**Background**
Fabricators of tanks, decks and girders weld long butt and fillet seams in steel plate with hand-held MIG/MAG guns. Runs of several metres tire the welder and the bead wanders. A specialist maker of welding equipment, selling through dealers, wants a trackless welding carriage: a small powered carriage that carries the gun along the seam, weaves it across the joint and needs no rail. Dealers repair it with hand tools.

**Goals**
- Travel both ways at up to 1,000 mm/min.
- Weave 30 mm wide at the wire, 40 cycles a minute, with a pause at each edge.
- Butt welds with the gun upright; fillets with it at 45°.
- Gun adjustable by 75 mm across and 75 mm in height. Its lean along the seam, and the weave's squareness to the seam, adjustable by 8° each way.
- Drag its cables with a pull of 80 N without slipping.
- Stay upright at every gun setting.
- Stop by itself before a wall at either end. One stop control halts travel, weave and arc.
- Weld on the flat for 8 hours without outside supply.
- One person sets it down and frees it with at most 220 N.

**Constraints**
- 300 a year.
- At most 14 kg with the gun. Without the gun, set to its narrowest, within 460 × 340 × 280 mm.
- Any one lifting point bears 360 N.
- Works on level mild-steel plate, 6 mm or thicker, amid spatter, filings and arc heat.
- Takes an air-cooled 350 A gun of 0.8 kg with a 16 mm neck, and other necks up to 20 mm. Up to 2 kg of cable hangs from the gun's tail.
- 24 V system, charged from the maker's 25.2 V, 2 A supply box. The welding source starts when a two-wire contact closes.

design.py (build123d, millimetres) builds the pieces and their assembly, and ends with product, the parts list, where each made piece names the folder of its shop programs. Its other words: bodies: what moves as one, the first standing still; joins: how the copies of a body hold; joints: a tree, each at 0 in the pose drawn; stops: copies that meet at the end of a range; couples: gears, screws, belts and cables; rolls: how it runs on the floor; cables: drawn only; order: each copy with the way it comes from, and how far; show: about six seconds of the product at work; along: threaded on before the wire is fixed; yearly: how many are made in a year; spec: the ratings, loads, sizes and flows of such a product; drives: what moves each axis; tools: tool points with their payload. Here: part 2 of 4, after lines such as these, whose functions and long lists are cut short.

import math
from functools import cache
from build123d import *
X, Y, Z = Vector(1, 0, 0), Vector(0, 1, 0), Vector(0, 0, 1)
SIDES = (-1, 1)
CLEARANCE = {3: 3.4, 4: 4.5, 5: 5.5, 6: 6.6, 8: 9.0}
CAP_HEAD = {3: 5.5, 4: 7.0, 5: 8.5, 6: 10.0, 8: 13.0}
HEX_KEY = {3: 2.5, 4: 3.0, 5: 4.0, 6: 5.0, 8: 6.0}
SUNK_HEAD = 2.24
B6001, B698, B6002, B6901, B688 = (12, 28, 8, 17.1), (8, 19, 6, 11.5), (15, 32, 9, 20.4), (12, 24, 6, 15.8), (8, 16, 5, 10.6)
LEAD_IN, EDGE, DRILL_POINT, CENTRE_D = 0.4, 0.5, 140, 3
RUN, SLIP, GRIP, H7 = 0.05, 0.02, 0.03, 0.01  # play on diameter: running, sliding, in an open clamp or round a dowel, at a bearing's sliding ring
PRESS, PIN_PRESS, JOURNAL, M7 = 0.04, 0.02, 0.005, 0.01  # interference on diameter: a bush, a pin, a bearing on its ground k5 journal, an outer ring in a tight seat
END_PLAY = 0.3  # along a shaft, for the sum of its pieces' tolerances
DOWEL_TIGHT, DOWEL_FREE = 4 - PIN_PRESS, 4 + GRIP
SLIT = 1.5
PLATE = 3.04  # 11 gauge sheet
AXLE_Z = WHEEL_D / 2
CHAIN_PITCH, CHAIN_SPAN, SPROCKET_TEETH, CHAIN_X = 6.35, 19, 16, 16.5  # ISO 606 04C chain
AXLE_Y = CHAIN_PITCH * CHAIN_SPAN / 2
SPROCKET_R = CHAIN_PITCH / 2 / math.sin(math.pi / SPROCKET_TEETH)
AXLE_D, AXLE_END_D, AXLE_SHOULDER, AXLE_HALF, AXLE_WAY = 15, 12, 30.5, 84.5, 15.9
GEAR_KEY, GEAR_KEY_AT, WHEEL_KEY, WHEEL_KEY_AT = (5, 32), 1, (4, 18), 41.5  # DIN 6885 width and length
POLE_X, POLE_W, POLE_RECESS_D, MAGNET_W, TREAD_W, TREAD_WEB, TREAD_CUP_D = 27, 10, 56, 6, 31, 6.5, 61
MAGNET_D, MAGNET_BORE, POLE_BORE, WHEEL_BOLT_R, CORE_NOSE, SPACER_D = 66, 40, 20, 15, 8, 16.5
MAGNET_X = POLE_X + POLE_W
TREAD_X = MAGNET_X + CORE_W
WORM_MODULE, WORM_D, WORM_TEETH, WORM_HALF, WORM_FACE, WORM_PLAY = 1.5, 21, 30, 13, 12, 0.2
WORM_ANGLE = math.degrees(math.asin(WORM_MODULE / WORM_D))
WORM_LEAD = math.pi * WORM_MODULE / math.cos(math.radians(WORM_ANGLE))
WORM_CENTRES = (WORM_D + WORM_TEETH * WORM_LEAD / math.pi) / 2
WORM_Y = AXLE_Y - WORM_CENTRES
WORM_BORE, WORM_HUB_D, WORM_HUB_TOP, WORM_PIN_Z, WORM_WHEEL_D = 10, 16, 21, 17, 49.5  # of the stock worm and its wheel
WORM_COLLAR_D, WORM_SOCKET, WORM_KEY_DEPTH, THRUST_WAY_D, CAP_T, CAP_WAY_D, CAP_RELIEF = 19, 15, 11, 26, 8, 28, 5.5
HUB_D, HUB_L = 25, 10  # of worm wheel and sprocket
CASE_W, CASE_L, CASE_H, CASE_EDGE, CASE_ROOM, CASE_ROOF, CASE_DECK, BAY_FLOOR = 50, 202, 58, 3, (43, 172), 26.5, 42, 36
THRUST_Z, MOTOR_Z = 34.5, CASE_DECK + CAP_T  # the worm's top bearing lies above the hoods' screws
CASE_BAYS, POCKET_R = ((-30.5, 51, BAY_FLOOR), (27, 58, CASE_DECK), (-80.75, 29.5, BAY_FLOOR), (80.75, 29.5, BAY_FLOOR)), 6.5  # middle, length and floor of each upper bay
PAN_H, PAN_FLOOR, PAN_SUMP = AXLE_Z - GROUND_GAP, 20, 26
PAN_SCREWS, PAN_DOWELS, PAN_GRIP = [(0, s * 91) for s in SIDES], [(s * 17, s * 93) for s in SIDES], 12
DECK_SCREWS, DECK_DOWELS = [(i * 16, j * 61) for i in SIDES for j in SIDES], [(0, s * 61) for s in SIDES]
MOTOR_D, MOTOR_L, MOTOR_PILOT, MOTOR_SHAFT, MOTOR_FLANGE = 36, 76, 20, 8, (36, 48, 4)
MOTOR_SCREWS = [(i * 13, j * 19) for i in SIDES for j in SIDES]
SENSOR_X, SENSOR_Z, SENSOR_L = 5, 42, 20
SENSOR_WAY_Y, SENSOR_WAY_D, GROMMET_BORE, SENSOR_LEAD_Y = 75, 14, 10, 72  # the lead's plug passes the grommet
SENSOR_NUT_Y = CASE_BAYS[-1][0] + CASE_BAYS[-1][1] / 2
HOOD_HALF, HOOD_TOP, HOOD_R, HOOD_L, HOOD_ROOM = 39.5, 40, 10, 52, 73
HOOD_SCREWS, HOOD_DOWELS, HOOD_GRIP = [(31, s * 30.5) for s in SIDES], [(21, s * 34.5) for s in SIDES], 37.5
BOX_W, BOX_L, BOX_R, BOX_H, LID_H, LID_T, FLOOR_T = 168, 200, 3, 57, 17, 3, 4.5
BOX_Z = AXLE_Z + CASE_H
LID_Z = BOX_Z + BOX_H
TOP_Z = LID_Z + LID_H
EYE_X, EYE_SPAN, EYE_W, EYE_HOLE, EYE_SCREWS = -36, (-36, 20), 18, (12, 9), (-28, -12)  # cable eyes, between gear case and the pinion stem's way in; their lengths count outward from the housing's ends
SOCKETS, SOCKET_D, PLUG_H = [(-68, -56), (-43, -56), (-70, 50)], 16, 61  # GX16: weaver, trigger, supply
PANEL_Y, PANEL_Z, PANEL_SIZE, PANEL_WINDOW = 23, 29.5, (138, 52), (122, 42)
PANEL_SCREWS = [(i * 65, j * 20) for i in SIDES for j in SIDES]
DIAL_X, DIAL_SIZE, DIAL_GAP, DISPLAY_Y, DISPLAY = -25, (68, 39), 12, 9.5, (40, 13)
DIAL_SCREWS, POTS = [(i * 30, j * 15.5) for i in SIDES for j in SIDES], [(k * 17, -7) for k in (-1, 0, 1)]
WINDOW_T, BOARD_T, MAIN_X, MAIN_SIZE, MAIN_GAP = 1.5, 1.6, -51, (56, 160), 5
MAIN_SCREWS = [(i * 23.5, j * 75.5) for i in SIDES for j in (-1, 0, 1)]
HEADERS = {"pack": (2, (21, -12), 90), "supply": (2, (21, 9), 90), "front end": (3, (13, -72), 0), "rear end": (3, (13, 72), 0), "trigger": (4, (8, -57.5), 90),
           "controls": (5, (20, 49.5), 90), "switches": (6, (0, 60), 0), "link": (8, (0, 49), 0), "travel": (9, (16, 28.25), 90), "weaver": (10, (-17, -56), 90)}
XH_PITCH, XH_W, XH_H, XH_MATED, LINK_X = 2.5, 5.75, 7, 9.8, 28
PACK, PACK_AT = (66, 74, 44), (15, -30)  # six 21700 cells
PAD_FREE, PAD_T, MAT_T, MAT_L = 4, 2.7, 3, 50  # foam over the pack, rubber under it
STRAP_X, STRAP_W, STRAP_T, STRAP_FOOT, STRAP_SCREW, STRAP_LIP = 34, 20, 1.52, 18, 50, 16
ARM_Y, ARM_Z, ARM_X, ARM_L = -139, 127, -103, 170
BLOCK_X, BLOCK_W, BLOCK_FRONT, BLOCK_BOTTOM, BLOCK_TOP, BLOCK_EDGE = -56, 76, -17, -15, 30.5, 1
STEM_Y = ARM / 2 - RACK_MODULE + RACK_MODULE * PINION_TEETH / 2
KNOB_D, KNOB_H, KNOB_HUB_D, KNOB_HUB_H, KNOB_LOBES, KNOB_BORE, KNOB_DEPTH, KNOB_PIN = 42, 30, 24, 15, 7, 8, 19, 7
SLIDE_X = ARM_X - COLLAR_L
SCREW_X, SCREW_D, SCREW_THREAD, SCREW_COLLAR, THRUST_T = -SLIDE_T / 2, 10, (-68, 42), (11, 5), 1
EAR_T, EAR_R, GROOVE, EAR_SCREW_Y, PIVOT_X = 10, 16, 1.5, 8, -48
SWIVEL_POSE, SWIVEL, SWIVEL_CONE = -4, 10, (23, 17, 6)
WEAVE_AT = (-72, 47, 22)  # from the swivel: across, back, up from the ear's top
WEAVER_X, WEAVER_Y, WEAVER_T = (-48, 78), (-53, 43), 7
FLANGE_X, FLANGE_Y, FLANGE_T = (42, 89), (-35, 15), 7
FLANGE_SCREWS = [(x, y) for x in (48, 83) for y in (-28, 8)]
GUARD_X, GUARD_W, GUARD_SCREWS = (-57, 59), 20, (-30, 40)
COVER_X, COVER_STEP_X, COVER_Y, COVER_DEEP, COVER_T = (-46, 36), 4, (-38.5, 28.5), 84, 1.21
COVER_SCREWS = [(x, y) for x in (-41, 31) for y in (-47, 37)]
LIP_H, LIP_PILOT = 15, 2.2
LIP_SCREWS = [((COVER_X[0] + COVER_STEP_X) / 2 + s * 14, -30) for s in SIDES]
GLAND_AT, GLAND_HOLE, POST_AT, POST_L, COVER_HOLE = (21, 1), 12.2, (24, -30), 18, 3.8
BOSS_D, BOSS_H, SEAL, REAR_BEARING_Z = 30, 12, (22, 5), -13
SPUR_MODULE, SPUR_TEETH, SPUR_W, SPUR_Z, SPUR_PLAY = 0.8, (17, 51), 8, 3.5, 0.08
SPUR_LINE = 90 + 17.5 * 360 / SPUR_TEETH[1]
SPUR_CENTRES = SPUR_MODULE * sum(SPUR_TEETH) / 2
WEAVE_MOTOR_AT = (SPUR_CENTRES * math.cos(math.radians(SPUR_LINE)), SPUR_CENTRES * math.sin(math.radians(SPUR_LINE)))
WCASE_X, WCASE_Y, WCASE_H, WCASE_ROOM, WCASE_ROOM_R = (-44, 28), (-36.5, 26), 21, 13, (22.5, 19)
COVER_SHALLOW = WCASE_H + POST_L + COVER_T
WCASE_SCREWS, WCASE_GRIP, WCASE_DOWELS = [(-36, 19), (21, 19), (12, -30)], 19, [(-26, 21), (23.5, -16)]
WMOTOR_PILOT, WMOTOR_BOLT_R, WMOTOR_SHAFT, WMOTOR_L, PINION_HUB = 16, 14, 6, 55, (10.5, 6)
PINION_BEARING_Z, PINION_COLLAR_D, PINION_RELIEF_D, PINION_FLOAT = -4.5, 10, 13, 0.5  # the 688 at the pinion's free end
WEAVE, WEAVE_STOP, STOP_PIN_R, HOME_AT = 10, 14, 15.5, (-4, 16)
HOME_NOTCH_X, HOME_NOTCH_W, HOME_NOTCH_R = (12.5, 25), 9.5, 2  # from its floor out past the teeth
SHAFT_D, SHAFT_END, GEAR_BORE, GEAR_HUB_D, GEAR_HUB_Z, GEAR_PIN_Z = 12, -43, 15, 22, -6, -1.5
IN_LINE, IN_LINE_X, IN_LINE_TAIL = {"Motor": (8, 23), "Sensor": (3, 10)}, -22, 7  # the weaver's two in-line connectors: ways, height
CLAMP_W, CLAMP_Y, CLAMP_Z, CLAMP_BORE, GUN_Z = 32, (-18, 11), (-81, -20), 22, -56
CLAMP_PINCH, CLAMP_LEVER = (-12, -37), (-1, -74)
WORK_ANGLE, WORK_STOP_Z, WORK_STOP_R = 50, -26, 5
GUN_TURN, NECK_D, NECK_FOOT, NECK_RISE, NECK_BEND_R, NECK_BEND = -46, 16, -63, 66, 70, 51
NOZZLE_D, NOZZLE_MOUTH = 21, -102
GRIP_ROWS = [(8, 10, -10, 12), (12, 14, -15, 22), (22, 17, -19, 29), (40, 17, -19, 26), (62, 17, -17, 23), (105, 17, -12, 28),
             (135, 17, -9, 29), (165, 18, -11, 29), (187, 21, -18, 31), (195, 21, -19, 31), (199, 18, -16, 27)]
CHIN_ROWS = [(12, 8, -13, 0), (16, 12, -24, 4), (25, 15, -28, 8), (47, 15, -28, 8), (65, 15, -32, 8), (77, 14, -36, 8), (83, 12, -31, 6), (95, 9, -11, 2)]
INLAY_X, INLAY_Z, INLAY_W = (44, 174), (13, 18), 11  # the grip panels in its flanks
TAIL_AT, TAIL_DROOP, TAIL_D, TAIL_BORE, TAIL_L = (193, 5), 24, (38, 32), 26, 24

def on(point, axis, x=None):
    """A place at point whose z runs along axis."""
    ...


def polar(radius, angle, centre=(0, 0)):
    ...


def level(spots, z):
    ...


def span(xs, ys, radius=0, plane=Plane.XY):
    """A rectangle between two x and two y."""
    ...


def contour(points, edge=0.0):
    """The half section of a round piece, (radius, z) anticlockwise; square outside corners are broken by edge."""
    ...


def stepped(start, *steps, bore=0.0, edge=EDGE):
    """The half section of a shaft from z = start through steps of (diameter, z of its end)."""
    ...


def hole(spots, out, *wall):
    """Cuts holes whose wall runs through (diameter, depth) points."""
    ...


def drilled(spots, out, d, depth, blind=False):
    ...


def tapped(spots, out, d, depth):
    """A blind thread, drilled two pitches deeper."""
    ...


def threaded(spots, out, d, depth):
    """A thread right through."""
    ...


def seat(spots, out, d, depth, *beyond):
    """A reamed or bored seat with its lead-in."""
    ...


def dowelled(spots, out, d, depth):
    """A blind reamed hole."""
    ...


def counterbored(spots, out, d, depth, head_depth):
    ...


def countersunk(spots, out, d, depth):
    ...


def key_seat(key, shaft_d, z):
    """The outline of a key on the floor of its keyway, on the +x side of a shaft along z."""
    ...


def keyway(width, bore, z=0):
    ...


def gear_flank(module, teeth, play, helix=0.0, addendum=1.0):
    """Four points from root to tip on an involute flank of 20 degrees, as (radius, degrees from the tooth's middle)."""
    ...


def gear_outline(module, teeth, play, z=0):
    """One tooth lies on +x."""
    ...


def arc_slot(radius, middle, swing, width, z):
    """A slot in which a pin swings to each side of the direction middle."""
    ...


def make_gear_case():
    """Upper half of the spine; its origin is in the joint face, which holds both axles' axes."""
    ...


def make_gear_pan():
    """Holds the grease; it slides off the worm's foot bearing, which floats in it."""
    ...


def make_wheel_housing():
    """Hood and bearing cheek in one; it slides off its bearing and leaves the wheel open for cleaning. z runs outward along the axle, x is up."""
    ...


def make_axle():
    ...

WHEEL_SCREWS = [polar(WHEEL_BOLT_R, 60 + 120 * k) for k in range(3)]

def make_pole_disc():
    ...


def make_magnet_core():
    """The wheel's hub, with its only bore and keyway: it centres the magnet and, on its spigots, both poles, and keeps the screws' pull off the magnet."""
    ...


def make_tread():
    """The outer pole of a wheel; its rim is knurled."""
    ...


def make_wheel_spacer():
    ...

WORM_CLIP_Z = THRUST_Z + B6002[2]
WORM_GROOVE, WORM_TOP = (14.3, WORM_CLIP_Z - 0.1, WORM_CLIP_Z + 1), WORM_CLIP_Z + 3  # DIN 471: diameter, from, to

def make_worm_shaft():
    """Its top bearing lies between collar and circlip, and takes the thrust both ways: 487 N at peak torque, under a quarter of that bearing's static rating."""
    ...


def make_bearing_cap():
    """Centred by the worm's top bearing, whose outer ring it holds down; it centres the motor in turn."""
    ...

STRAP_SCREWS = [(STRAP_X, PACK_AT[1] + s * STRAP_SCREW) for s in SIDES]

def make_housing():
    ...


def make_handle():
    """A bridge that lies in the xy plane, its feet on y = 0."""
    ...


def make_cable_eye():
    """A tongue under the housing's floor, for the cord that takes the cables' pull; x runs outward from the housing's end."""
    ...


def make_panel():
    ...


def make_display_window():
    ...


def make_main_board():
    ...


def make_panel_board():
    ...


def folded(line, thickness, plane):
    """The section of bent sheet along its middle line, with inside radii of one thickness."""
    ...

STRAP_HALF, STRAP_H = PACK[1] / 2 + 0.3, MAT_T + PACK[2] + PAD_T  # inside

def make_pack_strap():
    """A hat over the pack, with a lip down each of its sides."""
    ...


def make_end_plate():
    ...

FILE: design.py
def make_weaver_plate():
    back = -WEAVER_T - BOSS_H
    with BuildPart() as p:
        with BuildSketch() as face:
            add(span(WEAVER_X, WEAVER_Y, 2))
            add(span(FLANGE_X, FLANGE_Y, 2))
            fillet([v for v in face.vertices() if abs(v.X - WEAVER_X[1]) < 0.01 and FLANGE_Y[0] - 1 < v.Y < FLANGE_Y[1] + 1], POCKET_R)
        extrude(amount=-WEAVER_T)
        with BuildSketch():
            Circle(BOSS_D / 2)
        extrude(amount=back)
        seat([(0, 0, 0)], Z, B6901[1] + H7, -REAR_BEARING_Z, (20, -REAR_BEARING_Z), (20, -back))
        seat([(*WEAVE_MOTOR_AT, 0)], Z, B688[1] - M7, -PINION_BEARING_Z, (PINION_RELIEF_D, -PINION_BEARING_Z), (PINION_RELIEF_D, PINION_FLOAT - PINION_BEARING_Z))
        seat([(0, 0, back)], -Z, *SEAL)
        threaded(level(FLANGE_SCREWS, 0), Z, 5, WEAVER_T)
        threaded(level(COVER_SCREWS, 0), Z, 3, WEAVER_T)
        threaded(level(WCASE_SCREWS, 0), Z, 4, WEAVER_T)
        seat(level(WCASE_DOWELS, 0), Z, DOWEL_TIGHT, WEAVER_T)
        tapped([(x, WEAVER_Y[1], -WEAVER_T / 2) for x in GUARD_SCREWS], Y, 3, 8)
    return p.part


def make_spatter_guard():
    """Lies on the plate's top edge; y points back from the plate's front face."""
    with BuildPart() as p:
        extrude(span(GUARD_X, (-1.5, GUARD_W - 1.5), 1), PLATE)
        countersunk([(x, WEAVER_T / 2, PLATE) for x in GUARD_SCREWS], Z, 3, PLATE)
    return p.part


WMOTOR_SCREWS = [polar(WMOTOR_BOLT_R, SPUR_LINE + 45 + 90 * k, WEAVE_MOTOR_AT) for k in range(4)]
STOP_PIN_AT = polar(STOP_PIN_R, -90)


def make_weave_case():
    """Packed with grease."""
    with BuildPart() as p:
        extrude(span(WCASE_X, WCASE_Y, 4), WCASE_H)
        with BuildSketch():
            Circle(WCASE_ROOM_R[0])
            with Locations(WEAVE_MOTOR_AT):
                Circle(WCASE_ROOM_R[1])
            lean = math.degrees(math.acos((WCASE_ROOM_R[0] - WCASE_ROOM_R[1]) / SPUR_CENTRES))
            Polygon(polar(WCASE_ROOM_R[0], SPUR_LINE - lean), polar(WCASE_ROOM_R[1], SPUR_LINE - lean, WEAVE_MOTOR_AT),
                    polar(WCASE_ROOM_R[1], SPUR_LINE + lean, WEAVE_MOTOR_AT), polar(WCASE_ROOM_R[0], SPUR_LINE + lean), align=None)
        extrude(amount=WCASE_ROOM, mode=Mode.SUBTRACT)
        seat([(0, 0, WCASE_ROOM)], -Z, B6901[1] + H7, B6901[2] + END_PLAY / 2, (20, B6901[2] + END_PLAY / 2), (20, B6901[2] + 0.7))
        seat([(*WEAVE_MOTOR_AT, WCASE_ROOM)], -Z, WMOTOR_PILOT, WCASE_H - WCASE_ROOM)
        countersunk(level(WMOTOR_SCREWS, WCASE_ROOM), -Z, 3, WCASE_H - WCASE_ROOM)
        seat([(*STOP_PIN_AT, WCASE_ROOM)], -Z, DOWEL_TIGHT, WCASE_H - WCASE_ROOM)
        threaded([(*HOME_AT, WCASE_H)], Z, 5, WCASE_H - WCASE_ROOM)  # M5 x 0.5 for the home sensor
        counterbored(level(WCASE_SCREWS, WCASE_H), Z, 4, WCASE_H, WCASE_H - WCASE_GRIP)
        dowelled(level(WCASE_DOWELS, 0), -Z, DOWEL_FREE, 6)
        tapped([(*POST_AT, WCASE_H)], Z, 3, 8)
    return p.part


GEAR_SEAT = (REAR_BEARING_Z + B6901[2], WCASE_ROOM)


def make_weave_shaft():
    """x is up: the work angle's stop stands on top. Its bearings lie 26 apart, against the ends of the gear's seat."""
    with BuildPart() as p:
        revolve(stepped(SHAFT_END, (SHAFT_D - GRIP, CLAMP_Z[1]), (SHAFT_D + JOURNAL, GEAR_SEAT[0]), (GEAR_BORE - SLIP, GEAR_SEAT[1]), (SHAFT_D + JOURNAL, WCASE_ROOM + B6901[2]), edge=LEAD_IN), Axis.Z)
        drilled([(GEAR_BORE / 2, 0, GEAR_PIN_Z)], X, DOWEL_TIGHT, GEAR_BORE)
        drilled([(SHAFT_D / 2, 0, WORK_STOP_Z)], X, 6.5, SHAFT_D / 2 - WORK_STOP_R)
        threaded([(WORK_STOP_R, 0, WORK_STOP_Z)], X, 3, SHAFT_D)
    return p.part


def weave_slot():
    return arc_slot(STOP_PIN_R, 180, WEAVE_STOP, 4.4, SPUR_Z + SPUR_W)


def home_notch():
    """It takes out four teeth that never mesh, and its walls lie in tooth gaps."""
    face = Plane.XY.offset(SPUR_Z + SPUR_W).rotated((0, 0, 180 / SPUR_TEETH[1]))
    return span(HOME_NOTCH_X, (-HOME_NOTCH_W / 2, HOME_NOTCH_W / 2), HOME_NOTCH_R, face)


def make_weave_gear():
    """x is up. A spring pin through its hub drives without play. The slot takes the stop pin; the home sensor finds the notch's edge."""
    with BuildPart() as p:
        extrude(gear_outline(SPUR_MODULE, SPUR_TEETH[1], SPUR_PLAY, z=SPUR_Z), SPUR_W, dir=Z)
        revolve(contour([(0, GEAR_HUB_Z), (GEAR_HUB_D / 2 - EDGE, GEAR_HUB_Z), (GEAR_HUB_D / 2, GEAR_HUB_Z + EDGE), (GEAR_HUB_D / 2, SPUR_Z - 1), (GEAR_HUB_D / 2 + 1, SPUR_Z), (0, SPUR_Z)]), Axis.Z)
        seat([(0, 0, GEAR_HUB_Z)], -Z, GEAR_BORE, SPUR_Z + SPUR_W - GEAR_HUB_Z)
        drilled([(GEAR_HUB_D / 2, 0, GEAR_PIN_Z)], X, DOWEL_TIGHT, GEAR_HUB_D)
        extrude(weave_slot(), -SPUR_W, mode=Mode.SUBTRACT)
        extrude(home_notch(), -SPUR_W, mode=Mode.SUBTRACT)
    return p.part


PINION_Z = (SPUR_Z - 0.5, SPUR_Z + SPUR_W + 0.5)
PINION_PIN_Z = PINION_Z[1] + PINION_HUB[1] / 2
PINION_COLLAR_Z = PINION_BEARING_Z + B688[2] + PINION_FLOAT


def make_weave_pinion():
    """Its journal slides into a bearing in the plate, so that the teeth do not hang on the gear head's shaft."""
    with BuildPart() as p:
        extrude(gear_outline(SPUR_MODULE, SPUR_TEETH[0], SPUR_PLAY, z=PINION_Z[0]), PINION_Z[1] - PINION_Z[0], dir=Z)
        with BuildSketch(Plane.XY.offset(PINION_Z[1])):
            Circle(PINION_HUB[0] / 2)
        extrude(amount=PINION_HUB[1])
        revolve(stepped(PINION_BEARING_Z, (B688[0] - H7, PINION_COLLAR_Z), (PINION_COLLAR_D, PINION_Z[1]), edge=LEAD_IN), Axis.Z)
        seat([(0, 0, PINION_Z[1] + PINION_HUB[1])], Z, WMOTOR_SHAFT, PINION_Z[1] + PINION_HUB[1] - PINION_BEARING_Z)
        drilled([(PINION_HUB[0] / 2, 0, PINION_PIN_Z)], X, 2 - PIN_PRESS, PINION_HUB[0])
    return p.part


WALL_Y, WALL_Z = (COVER_Y[0] + COVER_T / 2, COVER_Y[1] - COVER_T / 2), (COVER_T / 2, COVER_DEEP - COVER_T / 2)
TOP_LINE = [(WEAVER_Y[1], WALL_Z[0]), (WALL_Y[1], WALL_Z[0]), (WALL_Y[1], WALL_Z[1]), (COVER_Y[0] + 2 * COVER_T, WALL_Z[1])]
FLOOR_LINE = [(WEAVER_Y[0], WALL_Z[0]), (WALL_Y[0], WALL_Z[0]), (WALL_Y[0], WALL_Z[1] + COVER_T), (COVER_Y[0] + LIP_H, WALL_Z[1] + COVER_T)]


def cover_notch(start, plane=Plane.XY):
    """What the step takes from a wall, in (x, depth); the step's face lies at the depth start."""
    far, low = 3 * COVER_DEEP, start - 3 * COVER_T
    with BuildSketch(plane) as notch:
        with BuildLine():
            Polyline((COVER_STEP_X, far), (COVER_STEP_X, start), (COVER_X[1], start), (COVER_X[1], low), (far, low), (far, far), close=True)
        make_face()
        for x, radius in ((COVER_STEP_X, COVER_T), (COVER_X[1], 2 * COVER_T)):
            fillet(notch.vertices().sort_by_distance((x, start, 0))[0], radius)
    return notch.sketch


def cover_wall(line, lip_hole):
    with BuildPart() as p:
        extrude(folded(line, COVER_T, Plane.YZ.offset(COVER_X[0])), COVER_X[1] - COVER_X[0], dir=X)
        extrude(cover_notch(COVER_SHALLOW, Plane.XZ), COVER_DEEP, both=True, mode=Mode.SUBTRACT)
        drilled(level([(x, y) for x, y in COVER_SCREWS if y * line[0][0] > 0], COVER_T), Z, COVER_HOLE, COVER_T)
        drilled(level(LIP_SCREWS, line[-1][1] + COVER_T / 2), Z, lip_hole, COVER_T)
    return p.part


def make_cover_top():
    """Upper flange, top and front of the weaver's cover."""
    return cover_wall(TOP_LINE, LIP_PILOT)


def make_cover_floor():
    """Its lip laps over the front, and is screwed to it."""
    return cover_wall(FLOOR_LINE, CLEARANCE[3])


COVER_INSIDE = (COVER_Y[0] + COVER_T, COVER_Y[1] - COVER_T)


def make_cover_end():
    """The flat end wall; it lies in the xy plane, with x along the cover's depth."""
    with BuildPart() as p:
        with BuildSketch() as face:
            add(span((0, COVER_DEEP - COVER_T), COVER_INSIDE))
            fillet(face.vertices().group_by(Axis.X)[-1].sort_by(Axis.Y)[-1], COVER_T)
        extrude(amount=COVER_T)
    return p.part


STEP_LINE = [(COVER_STEP_X - COVER_T / 2, COVER_DEEP - COVER_T), (COVER_STEP_X - COVER_T / 2, COVER_SHALLOW - COVER_T / 2), (COVER_X[1] - COVER_T / 2, COVER_SHALLOW - COVER_T / 2), (COVER_X[1] - COVER_T / 2, 0)]


def make_cover_step():
    """The stepped wall that carries the gland."""
    with BuildPart() as p:
        extrude(folded(STEP_LINE, COVER_T, Plane.XZ.offset(-COVER_INSIDE[0])), COVER_INSIDE[1] - COVER_INSIDE[0], dir=Y)
        fillet(p.edges().filter_by(Axis.X).group_by(Axis.Z)[-1].sort_by(Axis.Y)[-1], COVER_T)
        drilled([(*GLAND_AT, COVER_SHALLOW)], Z, GLAND_HOLE, COVER_T)
        drilled([(*POST_AT, COVER_SHALLOW)], Z, COVER_HOLE, COVER_T)
    return p.part


# Floor of the slot in which the head of the work angle's stop swings
WORK_SLOT_Y = SHAFT_D / 2 * math.cos(math.radians(WORK_ANGLE) + math.asin(CAP_HEAD[3] / SHAFT_D))
CLAMP_SLIT_Y = -3


def clamp_outline():
    return span((-CLAMP_W / 2, CLAMP_W / 2), CLAMP_Z, 2, Plane.XZ.offset(-CLAMP_Y[0]))


def make_gun_clamp():
    """Grips the weave shaft at its front and the gun's sleeve at its back."""
    with BuildPart() as p:
        extrude(clamp_outline(), CLAMP_Y[1] - CLAMP_Y[0], dir=Y)
        seat([(0, CLAMP_Y[1], GUN_Z)], Y, CLAMP_BORE, CLAMP_Y[1] - CLAMP_Y[0])
        seat([(0, 0, CLAMP_Z[1])], Z, SHAFT_D, CLAMP_Z[1] - GUN_Z)
        with Locations((0, WORK_SLOT_Y, WORK_STOP_Z)):
            Box(CLAMP_W, CLAMP_W, CAP_HEAD[3] + 0.2, align=(Align.CENTER, Align.MIN, Align.CENTER), mode=Mode.SUBTRACT)
        for d, (y, z) in ((5, CLAMP_PINCH), (6, CLAMP_LEVER)):
            threaded([(-CLAMP_W / 2, y, z)], -X, d, CLAMP_W)
            drilled([(-CLAMP_W / 2, y, z)], -X, CLEARANCE[d], CLAMP_W / 2)
        with BuildSketch(Plane.YZ):
            add(span((CLAMP_Y[0], CLAMP_SLIT_Y), CLAMP_Z))
            add(span(CLAMP_Y, (CLAMP_Z[0], GUN_Z)))
        extrude(amount=SLIT / 2, both=True, mode=Mode.SUBTRACT)
    return p.part


def make_gun_sleeve():
    """Insulates the neck; sleeves of other bores take necks up to the clamp's 22."""
    with BuildPart() as p:
        revolve(stepped(CLAMP_Y[0], (CLAMP_BORE - SLIP, CLAMP_Y[1]), (CLAMP_BORE + 4, CLAMP_Y[1] + 3), bore=NECK_D + GRIP), Axis.Z)
        extrude(span((0, CLAMP_BORE), (-SLIT / 2, SLIT / 2)), CLAMP_W, both=True, mode=Mode.SUBTRACT)
    return p.part


# ======== Bought parts
def hexagon(flats, z):
    with BuildSketch(Plane.XY.offset(z)) as sketch:
        RegularPolygon(flats / 2, 6, major_radius=False)
    return sketch.sketch


def screw(d, length, head, top, key):
    """A socket screw; head is the (radius, z) outline from its bearing face up."""
    tip = 0.12 * d
    with BuildPart() as p:
        revolve(contour([(0, -length), (d / 2 - tip, -length), (d / 2, tip - length), *head, (0, top)]), Axis.Z)
        extrude(hexagon(key, top), -0.4 * d, mode=Mode.SUBTRACT)
    return p.part


@cache
def cap_screw(d, length):
    r = CAP_HEAD[d] / 2
    return screw(d, length, [(d / 2, 0), (r, 0), (r, 0.9 * d), (r - 0.1 * d, d)], d, HEX_KEY[d])


@cache
def sunk_screw(d, length):
    r = SUNK_HEAD * d / 2
    return screw(d, length, [(d / 2, d / 2 - r), (r, 0)], 0, {3: 2, 4: 2.5, 5: 3}[d])


@cache
def button_screw(d, length):
    r, h = 0.95 * d, 0.55 * d
    return screw(d, length, [(d / 2, 0), (r, 0), (r, 0.15 * h), (0.9 * r, 0.4 * h), (0.7 * r, 0.75 * h), (0.42 * r, h)], h, {3: 2, 4: 2.5}[d])


@cache
def set_screw(d, length):
    return screw(d, length, [(d / 2, 0)], 0, d / 2)


@cache
def tapping_screw():
    """ST 2.9 x 6.5 with a pan head."""
    with BuildPart() as p:
        revolve(contour([(0, -6.5), (0.3, -6.5), (1.45, -4.2), (1.45, 0), (2.75, 0), (2.75, 1.4), (1.8, 2.4), (0, 2.4)]), Axis.Z)
    return p.part


@cache
def dowel(d, length):
    with BuildPart() as p:
        revolve(stepped(0, (d, length), edge=d / 10), Axis.Z)
    return p.part


@cache
def ring(bore, outside, height, edge=0.0):
    with BuildPart() as p:
        revolve(stepped(0, (outside, height), bore=bore, edge=edge), Axis.Z)
    return p.part


def inner_ring(size):
    return ring(size[0], size[3], size[2], 0.3)


def outer_ring(size):
    return ring(size[3] + 0.1, size[1], size[2], 0.3)


@cache
def ring_nut(d, flats, height):
    with BuildPart() as p:
        extrude(hexagon(flats, 0), height)
        Hole(d / 2)
    return p.part


@cache
def parallel_key(key, shaft_d):
    with BuildPart() as p:
        extrude(key_seat(key, shaft_d, 0), key[0])
    return p.part


def make_circlip(groove_d):
    """DIN 471, as it sits in its groove."""
    r = groove_d / 2
    with BuildPart() as p:
        with BuildSketch():
            with Locations((-0.4, 0)):
                Circle(r + 1.4)
            add(span((r - 0.8, r + 3.2), (-3.4, 3.4), 1))
            Circle(r, mode=Mode.SUBTRACT)
            Rectangle(r + 4, 1, align=(Align.MIN, Align.CENTER), mode=Mode.SUBTRACT)
            with Locations(*[(r + 1.7, s * 1.9) for s in SIDES]):
                Circle(0.75, mode=Mode.SUBTRACT)
        extrude(amount=1)
    return p.part


def make_v_ring():
    """Stretched onto the axle and set 4.5 from the gear case; its lip is drawn free, 1 mm before it is bent back."""
    bore = AXLE_D / 2 - 0.3
    with BuildPart() as p:
        revolve(contour([(bore, 1.1), (9.6, -1), (10.5, -1), (8.8, 1.3), (10.5, 1.8), (10.5, 4.5), (bore, 4.5)]), Axis.Z)
    return p.part


def make_grommet():
    with BuildPart() as p:
        revolve(stepped(-1.5, (SENSOR_WAY_D + 1.5, 0), (SENSOR_WAY_D, FLOOR_T), (SENSOR_WAY_D + 2.5, FLOOR_T + 1.5), bore=GROMMET_BORE, edge=0.3), Axis.Z)
    return p.part


def make_lip_seal():
    """Drawn free: both its lip and its rubber rim press."""
    r, d, h = SHAFT_D / 2 - 0.25, SEAL[0] + 0.25, SEAL[1]
    with BuildPart() as p:
        revolve(contour([(r, 0), (d / 2, 0), (d / 2, h), (d / 2 - 1.5, h), (d / 2 - 1.5, 1.5), (r + 1.5, 1.5), (r + 1.5, h - 1), (r, h - 1)]), Axis.Z)
    return p.part


def make_worm():
    """A stock worm, hardened and ground: single start, right hand; a thread crest lies on +y at z = 0."""
    root, hub, bore, tip = WORM_D / 2 - 1.25 * WORM_MODULE, WORM_HUB_D / 2, WORM_BORE / 2, WORM_D / 2 + WORM_MODULE
    out, slope = tip + 0.2, math.tan(math.radians(20))
    gap = WORM_LEAD / 4 - 1.25 * WORM_MODULE * slope
    with BuildPart() as turn:
        with BuildSketch(Plane.XZ):
            Polygon((root, -gap), (out, -gap - (out - root) * slope), (out, gap + (out - root) * slope), (root, gap), align=None)
        with BuildLine():
            Helix(WORM_LEAD, WORM_LEAD, root)
        sweep(is_frenet=True)
    with BuildPart() as p:
        revolve(contour([(bore, -WORM_HALF), (hub, -WORM_HALF), (tip, tip - hub - WORM_HALF), (tip, WORM_HALF + hub - tip), (hub, WORM_HALF), (hub, WORM_HUB_TOP), (bore, WORM_HUB_TOP)]), Axis.Z)
        for k in range(-4, 3):
            add(Pos(0, 0, (k + 0.25) * WORM_LEAD) * turn.part, mode=Mode.SUBTRACT)
        drilled([(hub, 0, WORM_PIN_Z)], X, 3, WORM_HUB_D)
    return p.part


HUB_SCREW_Z = -WORM_FACE / 2 - HUB_L / 2
WORM_CROWN, WORM_SLANT = 4, 5  # the wheel's gaps are arcs, so much wider than the worm and slanted by the lead at its root


def make_worm_wheel():
    """The worm's stock wheel: its throated teeth wrap 70 degrees round the worm, and touch it along a line with 195 MPa at the rated torque."""
    half, step, hob = WORM_FACE / 2, 360 / WORM_TEETH, Axis((WORM_CENTRES + WORM_CROWN, 0, 0), Y)
    sides = [[polar(r, s * (step / 2 - a)) for r, a in gear_flank(WORM_MODULE, WORM_TEETH, WORM_PLAY, WORM_ANGLE, 1.5)] for s in SIDES]
    with BuildPart() as gap:
        with BuildSketch():
            with BuildLine():
                for root, *flank in sides:
                    Line(root, flank[0])
                    ThreePointArc(*flank)
                for k in (0, -1):
                    Line(sides[0][k], sides[1][k])
            make_face()
        revolve(axis=hob, revolution_arc=120)
    cutter = gap.part.rotate(hob, -60).rotate(Axis.X, -WORM_SLANT)
    with BuildPart() as p:
        with BuildSketch(Plane.XZ):
            add(span((0, WORM_WHEEL_D / 2), (-half, half)))
            add(span((0, HUB_D / 2), (-half - HUB_L, 0)))
            with Locations((WORM_CENTRES, 0)):
                Circle(WORM_D / 2 - WORM_MODULE, mode=Mode.SUBTRACT)
        revolve(axis=Axis.Z)
        add([cutter.rotate(Axis.Z, (k + 0.5) * step) for k in range(WORM_TEETH)], mode=Mode.SUBTRACT)
        seat([(0, 0, -half - HUB_L)], -Z, AXLE_D, WORM_FACE + HUB_L)
        extrude(keyway(GEAR_KEY[0], AXLE_D, half), -WORM_FACE - HUB_L, mode=Mode.SUBTRACT)
        threaded([(0, -HUB_D / 2, HUB_SCREW_Z)], -Y, 4, HUB_D / 2)
    return p.part


SPROCKET_W, ROLLER_D = 2.8, 3.3
SPROCKET_HUB = (WORM_FACE / 2 - CHAIN_X, -SPROCKET_W / 2)


def make_sprocket():
    with BuildPart() as p:
        with BuildSketch():
            Circle(SPROCKET_R + 1.2)
            with PolarLocations(SPROCKET_R, SPROCKET_TEETH):
                Circle(ROLLER_D / 2 + 0.1, mode=Mode.SUBTRACT)
                Polygon((-0.6, -1.55), (2, -2.9), (2, 2.9), (-0.6, 1.55), align=None, mode=Mode.SUBTRACT)
        extrude(amount=SPROCKET_W / 2, both=True)
        revolve(stepped(SPROCKET_HUB[0], (HUB_D, SPROCKET_HUB[1]), edge=0), Axis.Z)
        Hole(AXLE_D / 2)
        extrude(keyway(GEAR_KEY[0], AXLE_D), HUB_D, both=True, mode=Mode.SUBTRACT)
        threaded([(0, HUB_D / 2, SPROCKET_SCREW_Z)], Y, 4, HUB_D / 2)
    return p.part


SPROCKET_SCREW_Z = -7


def make_chain():
    """It lies in the xy plane, with x along the carriage."""
    half = SPROCKET_TEETH // 2
    pins = [(CHAIN_PITCH * k - AXLE_Y, SPROCKET_R) for k in range(CHAIN_SPAN)] + [polar(SPROCKET_R, 90 - 180 * k / half, (AXLE_Y, 0)) for k in range(half)]
    pins += [(-x, -y) for x, y in pins]
    links = [Location(((a[0] + b[0]) / 2, (a[1] + b[1]) / 2), math.degrees(math.atan2(b[1] - a[1], b[0] - a[0]))) for a, b in zip(pins, pins[1:] + pins[:1])]
    with BuildPart() as p:
        for first, z, height in ((0, 2, 5.8), (1, 2.8, 5.2)):
            with BuildSketch(Plane.XY.offset(z), Plane.XY.offset(-z)):
                with Locations(*links[first::2]):
                    SlotCenterToCenter(CHAIN_PITCH, height)
            extrude(amount=0.4, both=True)
        with BuildSketch():
            with Locations(*pins):
                Circle(ROLLER_D / 2)
        extrude(amount=2, both=True)
    return p.part


def make_travel_motor():
    """Its origin is in the mounting face; the shaft leaves downward."""
    with BuildPart() as p:
        with BuildSketch():
            RectangleRounded(*MOTOR_FLANGE[:2], 4)
        extrude(amount=MOTOR_FLANGE[2])
        revolve(stepped(-2, (MOTOR_PILOT - RUN, 1), (MOTOR_D - 0.2, 34), (MOTOR_D - 2, 36), (MOTOR_D - 0.2, MOTOR_L)), Axis.Z)
        drilled([(0, 0, -2)], -Z, MOTOR_SHAFT + RUN, 14)
        drilled(level(MOTOR_SCREWS, MOTOR_FLANGE[2]), Z, CLEARANCE[4], MOTOR_FLANGE[2])
    return p.part


def make_travel_motor_shaft():
    top = WORM_TOP - MOTOR_Z
    with BuildPart() as p:
        revolve(stepped(top - WORM_SOCKET + 2, (MOTOR_SHAFT - SLIP, 11.95)), Axis.Z)
        extrude(key_seat((3, WORM_KEY_DEPTH - 1), MOTOR_SHAFT, top - WORM_KEY_DEPTH / 2), 3)
    return p.part


def make_weave_motor():
    with BuildPart() as p:
        revolve(stepped(-1.5, (WMOTOR_PILOT - RUN, 0), (36, 32), (42, WMOTOR_L - 2), (30, WMOTOR_L)), Axis.Z)
        drilled([(0, 0, -1.5)], -Z, WMOTOR_SHAFT + RUN, 12)
        drilled(level(WMOTOR_HOLES, 0), -Z, 3, 6)
    return p.part


WMOTOR_HOLES = [polar(WMOTOR_BOLT_R, SPUR_LINE + 45 + 90 * k) for k in range(4)]


def make_weave_motor_shaft():
    with BuildPart() as p:
        revolve(stepped(PINION_Z[0] + 1, (WMOTOR_SHAFT - SLIP, WCASE_H + 10.45)), Axis.Z)
        drilled([(WMOTOR_SHAFT / 2, 0, PINION_PIN_Z)], X, 2, WMOTOR_SHAFT)
    return p.part


def make_sensor(d, length):
    """A threaded barrel; its face is at z = 0 and its lead leaves toward -z."""
    with BuildPart() as p:
        revolve(stepped(-length, (d, -0.5), (d - 1.5, 0), edge=0.2), Axis.Z)
    return p.part


def make_pack():
    with BuildPart() as p:
        Box(*PACK, align=(Align.CENTER, Align.CENTER, Align.MIN))
        fillet(p.edges().filter_by(Axis.Y), 8)
    return p.part


def make_pad(width, length, thickness):
    with BuildPart() as p:
        Box(width, length, thickness, align=(Align.CENTER, Align.CENTER, Align.MIN))
    return p.part


TOGGLE_DEPTH, BUTTON_DEPTH = 15, 15


def make_toggle():
    """Its origin is in the shoulder that bears on the panel's back."""
    with BuildPart() as p:
        Box(13, 8, 10, align=(Align.CENTER, Align.CENTER, Align.MAX))
        with GridLocations(4.7, 0, 3, 1):
            Box(0.8, 2, TOGGLE_DEPTH, align=(Align.CENTER, Align.CENTER, Align.MAX))
        revolve(stepped(0, (6, 8), (2.7, 14), (3.3, 17.7), edge=0.3), Axis.Z)
    return p.part


def make_push_button():
    with BuildPart() as p:
        revolve(stepped(-10, (9.5, 0), (7, 6.5), (4, 11), edge=0.3), Axis.Z)
        with GridLocations(3, 0, 2, 1):
            Box(0.6, 2, BUTTON_DEPTH, align=(Align.CENTER, Align.CENTER, Align.MAX))
    return p.part


def header_length(ways):
    return XH_PITCH * (ways - 1) + 4.9


@cache
def header(ways, tail=0):
    """JST XH header or, with a tail for its crimps, an in-line socket; the two slots key the plug."""
    with BuildPart() as p:
        with BuildSketch(Plane.XY.offset(-tail)):
            Rectangle(header_length(ways), XH_W)
        extrude(amount=tail + XH_H)
        add(housing_of(ways, 0), mode=Mode.SUBTRACT)
    return p.part


@cache
def housing_of(ways, tight=0.05):
    """The crimp housing that plugs into it."""
    with BuildPart() as p:
        with BuildSketch(Plane.XY.offset(2)):
            Rectangle(XH_PITCH * (ways - 1) + 3.2, XH_W - 1.65 + tight)
            with GridLocations(XH_PITCH * (ways - 1), 0, 2, 1):
                Rectangle(1, XH_W / 2, align=(Align.CENTER, Align.MIN))
        extrude(amount=XH_MATED - 2)
    return p.part


STOP_DEPTH = 24


def make_stop_button():
    with BuildPart() as p:
        revolve(stepped(-STOP_DEPTH, (14, -12), (SOCKET_D, 0), (19, 3), (12, 7), (23, 15), edge=0), Axis.Z)
        fillet(p.edges().group_by(Axis.Z)[-1], 5)
    return p.part


POT_BODY, POT_TOP, POT_FLAT = 6.8, 26, (1.5, 12)  # the flat: from the axis, length


def make_pot():
    """Stands on the board at z = 0."""
    with BuildPart() as p:
        Box(9.8, 11, POT_BODY, align=(Align.CENTER, Align.CENTER, Align.MIN))
        revolve(stepped(0, (6, POT_TOP)), Axis.Z)
        extrude(span((-3, 3), (-3, -POT_FLAT[0]), plane=Plane.XY.offset(POT_TOP)), -POT_FLAT[1], mode=Mode.SUBTRACT)
    return p.part


def make_pot_knob():
    with BuildPart() as p:
        revolve(contour([(2.99, 0), (7, 0), (7, 2), (6, 2.5), (5.5, 12), (5, 12.5), (0, 12.5), (0, POT_TOP - DIAL_GAP - PLATE - 1), (2.99, POT_TOP - DIAL_GAP - PLATE - 1)]), Axis.Z)
        extrude(span((-3, 3), (-3.2, -POT_FLAT[0])), 11)
        with PolarLocations(6.4, 10):
            with Locations((0, 0, 9)):
                Cylinder(1, 12, mode=Mode.SUBTRACT)
    return p.part


SOCKET_DEPTH, PLUG_TOP = 12, 26


def make_socket():
    """GX16 panel socket; the panel's face is at z = 0."""
    with BuildPart() as p:
        revolve(stepped(-SOCKET_DEPTH, (10, -9), (SOCKET_D, 0), (19, 2), (SOCKET_D, 9), edge=0.3), Axis.Z)
        drilled([(0, 0, 9)], Z, 12.2, 6)
    return p.part


def make_plug():
    """GX16 plug with its coupling ring."""
    with BuildPart() as p:
        revolve(contour([(0, 3), (6, 3), (6, 9), (SOCKET_D / 2, 9), (SOCKET_D / 2, 2.5), (9.3, 2.5), (9.3, 13), (7.5, 13), (7.5, PLUG_TOP), (4.1, PLUG_TOP), (4.1, PLUG_TOP - 10), (0, PLUG_TOP - 10)], 0.3), Axis.Z)
    return p.part


def make_plug_boot():
    ribs = [(8 - 0.4 * k - dent, 36 + 4 * k + z) for k in range(6) for dent, z in ((0, 0), (0, 2.4), (1.2, 2.4), (1.2, 4))]
    with BuildPart() as p:
        revolve(contour([(7.5, 18), (8.7, 18), (8.5, 34), *ribs, (4.8, PLUG_H), (4.1, PLUG_H), (4.1, PLUG_TOP), (7.5, PLUG_TOP)]), Axis.Z)
    return p.part


GLAND_H = 22


def make_gland():
    with BuildPart() as p:
        revolve(contour([(0, -8), (6, -8), (6, 5.5), (8.2, 5.5), (8.2, 17), (6, GLAND_H), (0, GLAND_H)]), Axis.Z)
        extrude(hexagon(15, 0), 3.5)
        drilled([(0, 0, GLAND_H)], Z, 7.2, GLAND_H + 8)
    return p.part


def make_cover_post():
    with BuildPart() as p:
        extrude(hexagon(5.5, 0), POST_L)
        Cylinder(1.5, 6, align=(Align.CENTER, Align.CENTER, Align.MAX))
        drilled([(0, 0, POST_L)], Z, 3, 8)
    return p.part


def make_star_knob():
    with BuildPart() as p:
        with BuildSketch(Plane.XY.offset(KNOB_HUB_H)) as star:
            Circle(KNOB_D / 2 + 0.5)
            with PolarLocations(KNOB_D / 2 + 3.5, KNOB_LOBES):
                Circle(6.5, mode=Mode.SUBTRACT)
            fillet(star.vertices().filter_by(lambda v: math.hypot(v.X, v.Y) > KNOB_D / 2), 2.5)
        extrude(amount=KNOB_H - KNOB_HUB_H)
        with BuildSketch(Plane.XZ):
            with BuildLine():
                Polyline((0, KNOB_H), (0, 0), (KNOB_D, 0), (KNOB_D * 0.55, KNOB_H - 4))
                TangentArc((0, KNOB_H), (KNOB_D * 0.55, KNOB_H - 4), tangent=(1, 0))
            make_face()
        revolve(axis=Axis.Z, mode=Mode.INTERSECT)
        revolve(contour([(0, 0), (KNOB_HUB_D / 2 - 1, 0), (KNOB_HUB_D / 2 - 0.3, 0.7), (KNOB_HUB_D / 2 + 0.5, KNOB_HUB_H + 1), (0, KNOB_HUB_H + 1)]), Axis.Z)
        drilled([(0, 0, 0)], -Z, KNOB_BORE, KNOB_DEPTH)
        drilled([(KNOB_HUB_D, 0, KNOB_PIN)], X, 3, 2 * KNOB_HUB_D)
    return p.part

def make_lever(d, stud, foot_d, hub_d, height, length, rise):
    """An adjustable clamping lever; it bears on z = 0, and its handle points along +x."""
    with BuildPart() as p:
        with BuildSketch(Plane((0, 0, 0.76 * height), x_dir=Y, z_dir=X)):
            RectangleRounded(0.75 * hub_d, 0.42 * height, 1.5)
        with BuildSketch(Plane((length, 0, height + rise - 0.2 * hub_d), x_dir=Y, z_dir=X)):
            RectangleRounded(0.55 * hub_d, 0.4 * hub_d, 1.5)
        loft()
        revolve(stepped(-stud, (d, 0), (foot_d, 0.38 * height), (hub_d, height)), Axis.Z)
        hole([(0, 0, height)], Z, (0.6 * hub_d, 0), (0.6 * hub_d, 2))
        extrude(hexagon(d / 2, height - 2), -2, mode=Mode.SUBTRACT)
    return p.part


# ---- The gun
GRIP_FRAME = Plane((NECK_BEND_R * (1 - math.cos(math.radians(NECK_BEND))), 0, NECK_RISE + NECK_BEND_R * math.sin(math.radians(NECK_BEND))),
                   x_dir=(math.sin(math.radians(NECK_BEND)), 0, math.cos(math.radians(NECK_BEND))), z_dir=(-math.cos(math.radians(NECK_BEND)), 0, math.sin(math.radians(NECK_BEND))))
TAIL_FRAME = Pos(TAIL_AT[0], 0, TAIL_AT[1]) * Rot(0, 90 + TAIL_DROOP, 0)
NECK_IN_GRIP, TRIGGER_X = 34, (31, 69)


def evenly(rows, count):
    """Rows at even steps, on curves that pass through the given ones and never overshoot them."""
    steps = [math.hypot(b[0] - a[0], max(abs(v - u) for u, v in zip(a[1:], b[1:]))) for a, b in zip(rows, rows[1:])]
    rates = [[(v - u) / h for u, v in zip(a, b)] for a, b, h in zip(rows, rows[1:], steps)]
    slopes = [rates[0], *([2 * p * q / (p + q) if p * q > 0 else 0 for p, q in zip(a, b)] for a, b in zip(rates, rates[1:])), rates[-1]]
    for i in range(count):
        s, k = i * sum(steps) / (count - 1), 0
        while k < len(steps) - 1 and s > steps[k]:
            s, k = s - steps[k], k + 1
        t, h = s / steps[k], steps[k]
        yield [(1 + 2 * t) * (1 - t) ** 2 * a + t * (1 - t) ** 2 * h * p + t * t * (3 - 2 * t) * b + t * t * (t - 1) * h * q for a, b, p, q in zip(rows[k], rows[k + 1], slopes[k], slopes[k + 1])]


def sculpted(rows, fullness, count):
    """A smooth body along x through sections of (x, half width, underside, back)."""
    def rim(x, half, low, high):
        turns = [k * math.pi / 8 for k in range(16)]
        bulge = lambda v: math.copysign(abs(round(v, 9)) ** (2 / fullness), v)
        return Wire([Edge.make_spline([Vector(x, half * bulge(math.sin(t)), (low + high) / 2 - (high - low) / 2 * bulge(math.cos(t))) for t in turns], periodic=True, parameters=list(range(17)))])

    return Solid.make_loft([rim(*row) for row in evenly(rows, count)])


def make_gun_handle():
    with BuildPart() as p:
        add(sculpted(GRIP_ROWS, 2.5, 24))
        add(sculpted(CHIN_ROWS, 3.5, 14))
        add(Solid.revolve(contour([(0, -8), (TAIL_D[0] / 2 - 3, -8), (TAIL_D[0] / 2, 6), (TAIL_D[1] / 2, TAIL_L - 1.5), (TAIL_D[1] / 2 - 1.5, TAIL_L), (0, TAIL_L)]).face(), 360, Axis.Z).moved(TAIL_FRAME))
        hole([(TAIL_FRAME * Pos(0, 0, TAIL_L)).position], Plane(TAIL_FRAME).z_dir, (TAIL_BORE, 0), (TAIL_BORE, TAIL_L - 4))
        drilled([(0, 0, 0)], -X, NECK_D, NECK_IN_GRIP)
        extrude(span(TRIGGER_X, (-5, 5), 2, Plane.XY.offset(-22)), -20, mode=Mode.SUBTRACT)
        for s in SIDES:
            with BuildSketch(Plane((0, s * 14.8, 0), x_dir=X, z_dir=-Y)):
                SlotCenterPoint((sum(INLAY_X) / 2, sum(INLAY_Z) / 2), (INLAY_X[1] - INLAY_W / 2, INLAY_Z[1]), INLAY_W)
            extrude(amount=-s * 8, mode=Mode.SUBTRACT)
    return p.part


def make_gun_trigger():
    with BuildPart() as p:
        with BuildSketch(Plane.XZ) as side:
            Polygon((TRIGGER_X[0] + 2, -22), (TRIGGER_X[0] + 2, -30), (52, -34), (TRIGGER_X[1] - 2, -35), (TRIGGER_X[1] - 2, -22), align=None)
            fillet(side.vertices().sort_by(Axis.Y)[:3], 3)
        extrude(amount=4.8, both=True)
    return p.part


NECK_THREAD, TIP_THREAD = (14, 12), (6, 8)  # diameter, length


def make_gun_neck():
    # The gun's gas way and wire liner are left out
    with BuildPart() as p:
        with BuildLine(Plane.XZ):
            Line((0, NECK_FOOT + NECK_THREAD[1]), (0, NECK_RISE))
            JernArc((0, NECK_RISE), (0, 1), NECK_BEND_R, -NECK_BEND)
        with BuildSketch(Plane.XY.offset(NECK_FOOT + NECK_THREAD[1])):
            Circle(NECK_D / 2)
        sweep()
        add(Solid.make_cylinder(NECK_D / 2, NECK_IN_GRIP, Plane(GRIP_FRAME.origin, z_dir=GRIP_FRAME.x_dir)))
        revolve(stepped(NECK_FOOT - 12, (11, NECK_FOOT), (NECK_THREAD[0], NECK_FOOT + NECK_THREAD[1]), edge=0), Axis.Z)
        drilled([(0, 0, NECK_FOOT - 12)], -Z, TIP_THREAD[0], TIP_THREAD[1] + 2)
    return p.part


def make_gun_nozzle():
    r, top = NOZZLE_D / 2, NECK_FOOT + NECK_THREAD[1]
    with BuildPart() as p:
        revolve(contour([(7, NOZZLE_MOUTH), (8.2, NOZZLE_MOUTH), (r, NOZZLE_MOUTH + 16), (r, top), (NECK_THREAD[0] / 2, top), (NECK_THREAD[0] / 2, NECK_FOOT), (r - 1.5, NECK_FOOT), (r - 1.5, NOZZLE_MOUTH + 16)]), Axis.Z)
    return p.part


def make_contact_tip():
    seat_z = NECK_FOOT - 12
    with BuildPart() as p:
        revolve(contour([(0.65, NOZZLE_MOUTH + 1), (2.5, NOZZLE_MOUTH + 1), (4, NOZZLE_MOUTH + 7), (4, seat_z), (TIP_THREAD[0] / 2, seat_z), (TIP_THREAD[0] / 2, seat_z + TIP_THREAD[1]), (0.65, seat_z + TIP_THREAD[1])]), Axis.Z)
    return p.part


# ======== Places
CASE = Pos(0, 0, AXLE_Z)
AXLES = [on((0, s * AXLE_Y, AXLE_Z), X, Z) for s in SIDES]  # front, rear
CORNERS = [axle * Rot(flip, 0, 0) for axle in AXLES for flip in (0, 180)]  # z runs outward
HOODS = [corner * Pos(0, 0, CASE_W / 2) for corner in CORNERS]
WORM = CASE * Pos(0, WORM_Y, 0)
BOX, LID, TOP = Pos(0, 0, BOX_Z), Pos(0, 0, LID_Z), Pos(0, 0, TOP_Z)
LID_SOCKETS = [TOP * Pos(x, y) for x, y in SOCKETS]
PANEL = BOX * on((BOX_W / 2, PANEL_Y, PANEL_Z), X, Y)
PANEL_FACE = PANEL * Pos(0, 0, PLATE)
DIAL = PANEL * Pos(DIAL_X, 0, -DIAL_GAP - BOARD_T)
MAIN = BOX * Pos(MAIN_X, 0, FLOOR_T + MAIN_GAP)
BLOCK = Pos(BLOCK_X, ARM_Y, ARM_Z)
BAR = Pos(ARM_X, ARM_Y, ARM_Z)
STEM = BLOCK * Pos(0, STEM_Y, 0)
SLIDE = Pos(SLIDE_X, ARM_Y, ARM_Z)
COLLAR = SLIDE * on((0, 0, 0), X, Z)
SPINDLE = SLIDE * Pos(SCREW_X, 0, 0)
EAR = SLIDE * Pos(PIVOT_X, 0, EAR_T / 2)
SWIVELLED = EAR * Rot(0, 0, SWIVEL_POSE)
WEAVER = SWIVELLED * on(WEAVE_AT, -Y, X)
SHAFT = WEAVER * Rot(0, 0, 90)
PINION = WEAVER * Pos(*WEAVE_MOTOR_AT) * Rot(0, 0, SPUR_LINE - 180)
GUN = Pos((WEAVER * Pos(0, 0, GUN_Z)).position) * Rot(0, 0, SWIVEL_POSE + GUN_TURN)
PLUGS = {name: MAIN * Pos(*at, BOARD_T) * Rot(0, 0, turn) for name, (ways, at, turn) in HEADERS.items()} | {"dial": DIAL * on((LINK_X, 0, 0), -Z, Y)}
WAYS = {name: ways for name, (ways, at, turn) in HEADERS.items()} | {"dial": HEADERS["link"][0]}
JUNCTIONS = {name: WEAVER * on((IN_LINE_X, y, WCASE_H + header_length(ways) / 2), X, Z) for name, (ways, y) in IN_LINE.items()}
WASHER_T = 1.6
SWIVEL_LEVER_TURN = -122

if __name__ == "__main__":
    wheel_housing, axle, pole_disc, magnet_core, tread, wheel_spacer = make_wheel_housing(), make_axle(), make_pole_disc(), make_magnet_core(), make_tread(), make_wheel_spacer()
    handle, end_plate, sprocket, v_ring, star_knob = make_handle(), make_end_plate(), make_sprocket(), make_v_ring(), make_star_knob()
    toggle, pot, pot_knob, socket, plug, plug_boot = make_toggle(), make_pot(), make_pot_knob(), make_socket(), make_plug(), make_plug_boot()
    end_switch, grommet, cable_eye = make_sensor(8, SENSOR_L), make_grommet(), make_cable_eye()
    assembly = Compound(children=[
        CASE * make_gear_case(),  # Gear case-1
        CASE * make_gear_pan(),  # Gear pan-1
        *[CASE * Pos(x, y, -6) * dowel(4, 12) for x, y in PAN_DOWELS],  # Pan dowel
        *[CASE * on((x, y, -PAN_GRIP), -Z) * cap_screw(4, 20) for x, y in PAN_SCREWS],  # Pan screw
        *[place * wheel_housing for place in HOODS],  # Wheel housing
        *[place * Pos(x, y, -3.5) * dowel(4, 8) for place in HOODS for x, y in HOOD_DOWELS],  # Hood dowel
        *[place * Pos(x, y, HOOD_GRIP) * cap_screw(5, 45) for place in HOODS for x, y in HOOD_SCREWS],  # Hood screw
        *[place * Pos(0, 0, HOOD_L - END_PLAY / 2) * outer_ring(B6001) for place in HOODS],  # Axle bearing outer
        *[place * Pos(0, 0, HOOD_L - END_PLAY / 2) * inner_ring(B6001) for place in HOODS],  # Axle bearing inner
        *[place * axle for place in AXLES],  # Axle
        *[place * Pos(0, 0, GEAR_KEY_AT) * parallel_key(GEAR_KEY, AXLE_D) for place in AXLES],  # Gear key
        *[place * Pos(0, 0, CHAIN_X) * sprocket for place in AXLES],  # Sprocket
        *[place * on((0, (AXLE_D - SLIP) / 2 + 4, CHAIN_X + SPROCKET_SCREW_Z), Y) * set_screw(4, 4) for place in AXLES],  # Hub screw
        AXLES[1] * make_worm_wheel(),  # Worm wheel-1
        AXLES[1] * on((0, (SLIP - AXLE_D) / 2 - 4, HUB_SCREW_Z), -Y) * set_screw(4, 4),  # Hub screw-3
        CASE * on((CHAIN_X, 0, 0), X, Y) * make_chain(),  # Chain-1
        *[place * v_ring for place in HOODS],  # Axle seal
        *[place * Pos(0, 0, WHEEL_KEY_AT) * parallel_key(WHEEL_KEY, AXLE_END_D) for place in CORNERS],  # Wheel key
        *[place * Pos(0, 0, POLE_X) * pole_disc for place in CORNERS],  # Pole disc
        *[place * Pos(0, 0, MAGNET_X) * magnet_core for place in CORNERS],  # Magnet core
        *[place * Pos(0, 0, MAGNET_X) * ring(MAGNET_BORE, MAGNET_D, MAGNET_W, 0.3) for place in CORNERS],  # Magnet
        *[place * Pos(0, 0, TREAD_X) * tread for place in CORNERS],  # Tread
        *[place * on((x, y, AXLE_SHOULDER), -Z) * button_screw(4, 20) for place in CORNERS for x, y in WHEEL_SCREWS],  # Wheel screw
        *[place * Pos(0, 0, TREAD_X + CORE_NOSE) * wheel_spacer for place in CORNERS],  # Wheel spacer
        WORM * make_worm(),  # Worm-1
        WORM * make_worm_shaft(),  # Worm shaft-1
        WORM * on((-WORM_HUB_D / 2, 0, WORM_PIN_Z), X) * dowel(3, WORM_HUB_D),  # Worm pin-1
        WORM * Pos(0, 0, THRUST_Z) * outer_ring(B6002),  # Worm top bearing outer-1
        WORM * Pos(0, 0, THRUST_Z) * inner_ring(B6002),  # Worm top bearing inner-1
        WORM * Pos(0, 0, WORM_CLIP_Z) * make_circlip(WORM_GROOVE[0]),  # Worm clip-1
        WORM * Pos(0, 0, CASE_DECK) * make_bearing_cap(),  # Bearing cap-1
        WORM * Pos(0, 0, -PAN_FLOOR - B698[2]) * outer_ring(B698),  # Worm foot bearing outer-1
        WORM * Pos(0, 0, -PAN_FLOOR - B698[2]) * inner_ring(B698),  # Worm foot bearing inner-1
        WORM * Pos(0, 0, MOTOR_Z) * make_travel_motor(),  # Travel motor-1
        WORM * Pos(0, 0, MOTOR_Z) * make_travel_motor_shaft(),  # Travel motor shaft-1
        *[WORM * Pos(x, y, MOTOR_Z + MOTOR_FLANGE[2]) * cap_screw(4, 20) for x, y in MOTOR_SCREWS],  # Motor screw
        *[CASE * on((SENSOR_X, s * (CASE_L / 2 + 1), SENSOR_Z), Y * s) * end_switch for s in SIDES],  # End switch
        *[CASE * on((SENSOR_X, s * SENSOR_NUT_Y, SENSOR_Z), -Y * s, X) * ring_nut(8, 10, 2.5) for s in SIDES],  # End switch nut

        BOX * make_housing(),  # Housing-1
        *[BOX * Pos(x, y, -6) * dowel(4, 10) for x, y in DECK_DOWELS],  # Deck dowel
        *[BOX * Pos(x, y, FLOOR_T) * sunk_screw(4, 12) for x, y in DECK_SCREWS],  # Deck screw
        *[BOX * on((EYE_X, s * BOX_L / 2, 0), -Z, Y * s) * cable_eye for s in SIDES],  # Cable eye
        *[BOX * on((EYE_X, s * (BOX_L / 2 + y), -PLATE), -Z) * button_screw(4, 8) for s in SIDES for y in EYE_SCREWS],  # Eye screw
        MAIN * make_main_board(),  # Main board-1
        *[MAIN * Pos(x, y, -MAIN_GAP) * ring(3.2, 6, MAIN_GAP) for x, y in MAIN_SCREWS],  # Board spacer
        *[MAIN * Pos(x, y, BOARD_T) * button_screw(3, 10) for x, y in MAIN_SCREWS],  # Board screw
        *[PLUGS[name] * header(2) for name in PLUGS if WAYS[name] == 2],  # Header two way
        *[PLUGS[name] * housing_of(2) for name in PLUGS if WAYS[name] == 2],  # Lead plug two way
        *[PLUGS[name] * header(3) for name in PLUGS if WAYS[name] == 3],  # Header three way
        *[PLUGS[name] * housing_of(3) for name in PLUGS if WAYS[name] == 3],  # Lead plug three way
        *[PLUGS[name] * header(4) for name in PLUGS if WAYS[name] == 4],  # Header four way
        *[PLUGS[name] * housing_of(4) for name in PLUGS if WAYS[name] == 4],  # Lead plug four way
        *[PLUGS[name] * header(5) for name in PLUGS if WAYS[name] == 5],  # Header five way
        *[PLUGS[name] * housing_of(5) for name in PLUGS if WAYS[name] == 5],  # Lead plug five way
        *[PLUGS[name] * header(6) for name in PLUGS if WAYS[name] == 6],  # Header six way
        *[PLUGS[name] * housing_of(6) for name in PLUGS if WAYS[name] == 6],  # Lead plug six way
        *[PLUGS[name] * header(8) for name in PLUGS if WAYS[name] == 8],  # Header eight way
        *[PLUGS[name] * housing_of(8) for name in PLUGS if WAYS[name] == 8],  # Lead plug eight way
        *[PLUGS[name] * header(9) for name in PLUGS if WAYS[name] == 9],  # Header nine way
        *[PLUGS[name] * housing_of(9) for name in PLUGS if WAYS[name] == 9],  # Lead plug nine way
        *[PLUGS[name] * header(10) for name in PLUGS if WAYS[name] == 10],  # Header ten way
        *[PLUGS[name] * housing_of(10) for name in PLUGS if WAYS[name] == 10],  # Lead plug ten way
        *[BOX * Pos(SENSOR_X, s * SENSOR_WAY_Y) * grommet for s in SIDES],  # Grommet
        BOX * Pos(*PACK_AT, FLOOR_T) * make_pad(PACK[0], MAT_L, MAT_T),  # Pack mat-1
        BOX * Pos(*PACK_AT, FLOOR_T + MAT_T) * make_pack(),  # Battery pack-1
        BOX * Pos(STRAP_X - 4, PACK_AT[1], FLOOR_T + STRAP_H - PAD_FREE) * make_pad(STRAP_W, PACK[1] - 10, PAD_FREE),  # Pack pad-1
        BOX * Pos(STRAP_X, PACK_AT[1], FLOOR_T) * make_pack_strap(),  # Pack strap-1
        *[BOX * Pos(x, y, FLOOR_T + STRAP_T) * button_screw(4, 6) for x, y in STRAP_SCREWS],  # Strap screw
        PANEL * make_panel(),  # Panel-1
        *[PANEL_FACE * Pos(x, y) * button_screw(3, 8) for x, y in PANEL_SCREWS],  # Panel screw
        PANEL * Pos(DIAL_X, DISPLAY_Y, -WINDOW_T) * make_display_window(),  # Display window-1
        DIAL * make_panel_board(),  # Panel board-1
        *[DIAL * Pos(x, y, BOARD_T) * ring_nut(3, 5.5, DIAL_GAP) for x, y in DIAL_SCREWS],  # Dial post
        *[PANEL_FACE * Pos(DIAL_X + x, y) * button_screw(3, 8) for x, y in DIAL_SCREWS],  # Dial front screw
        *[DIAL * on((x, y, 0), -Z) * button_screw(3, 6) for x, y in DIAL_SCREWS],  # Dial back screw
        *[DIAL * Pos(x, y, BOARD_T) * pot for x, y in POTS],  # Potentiometer
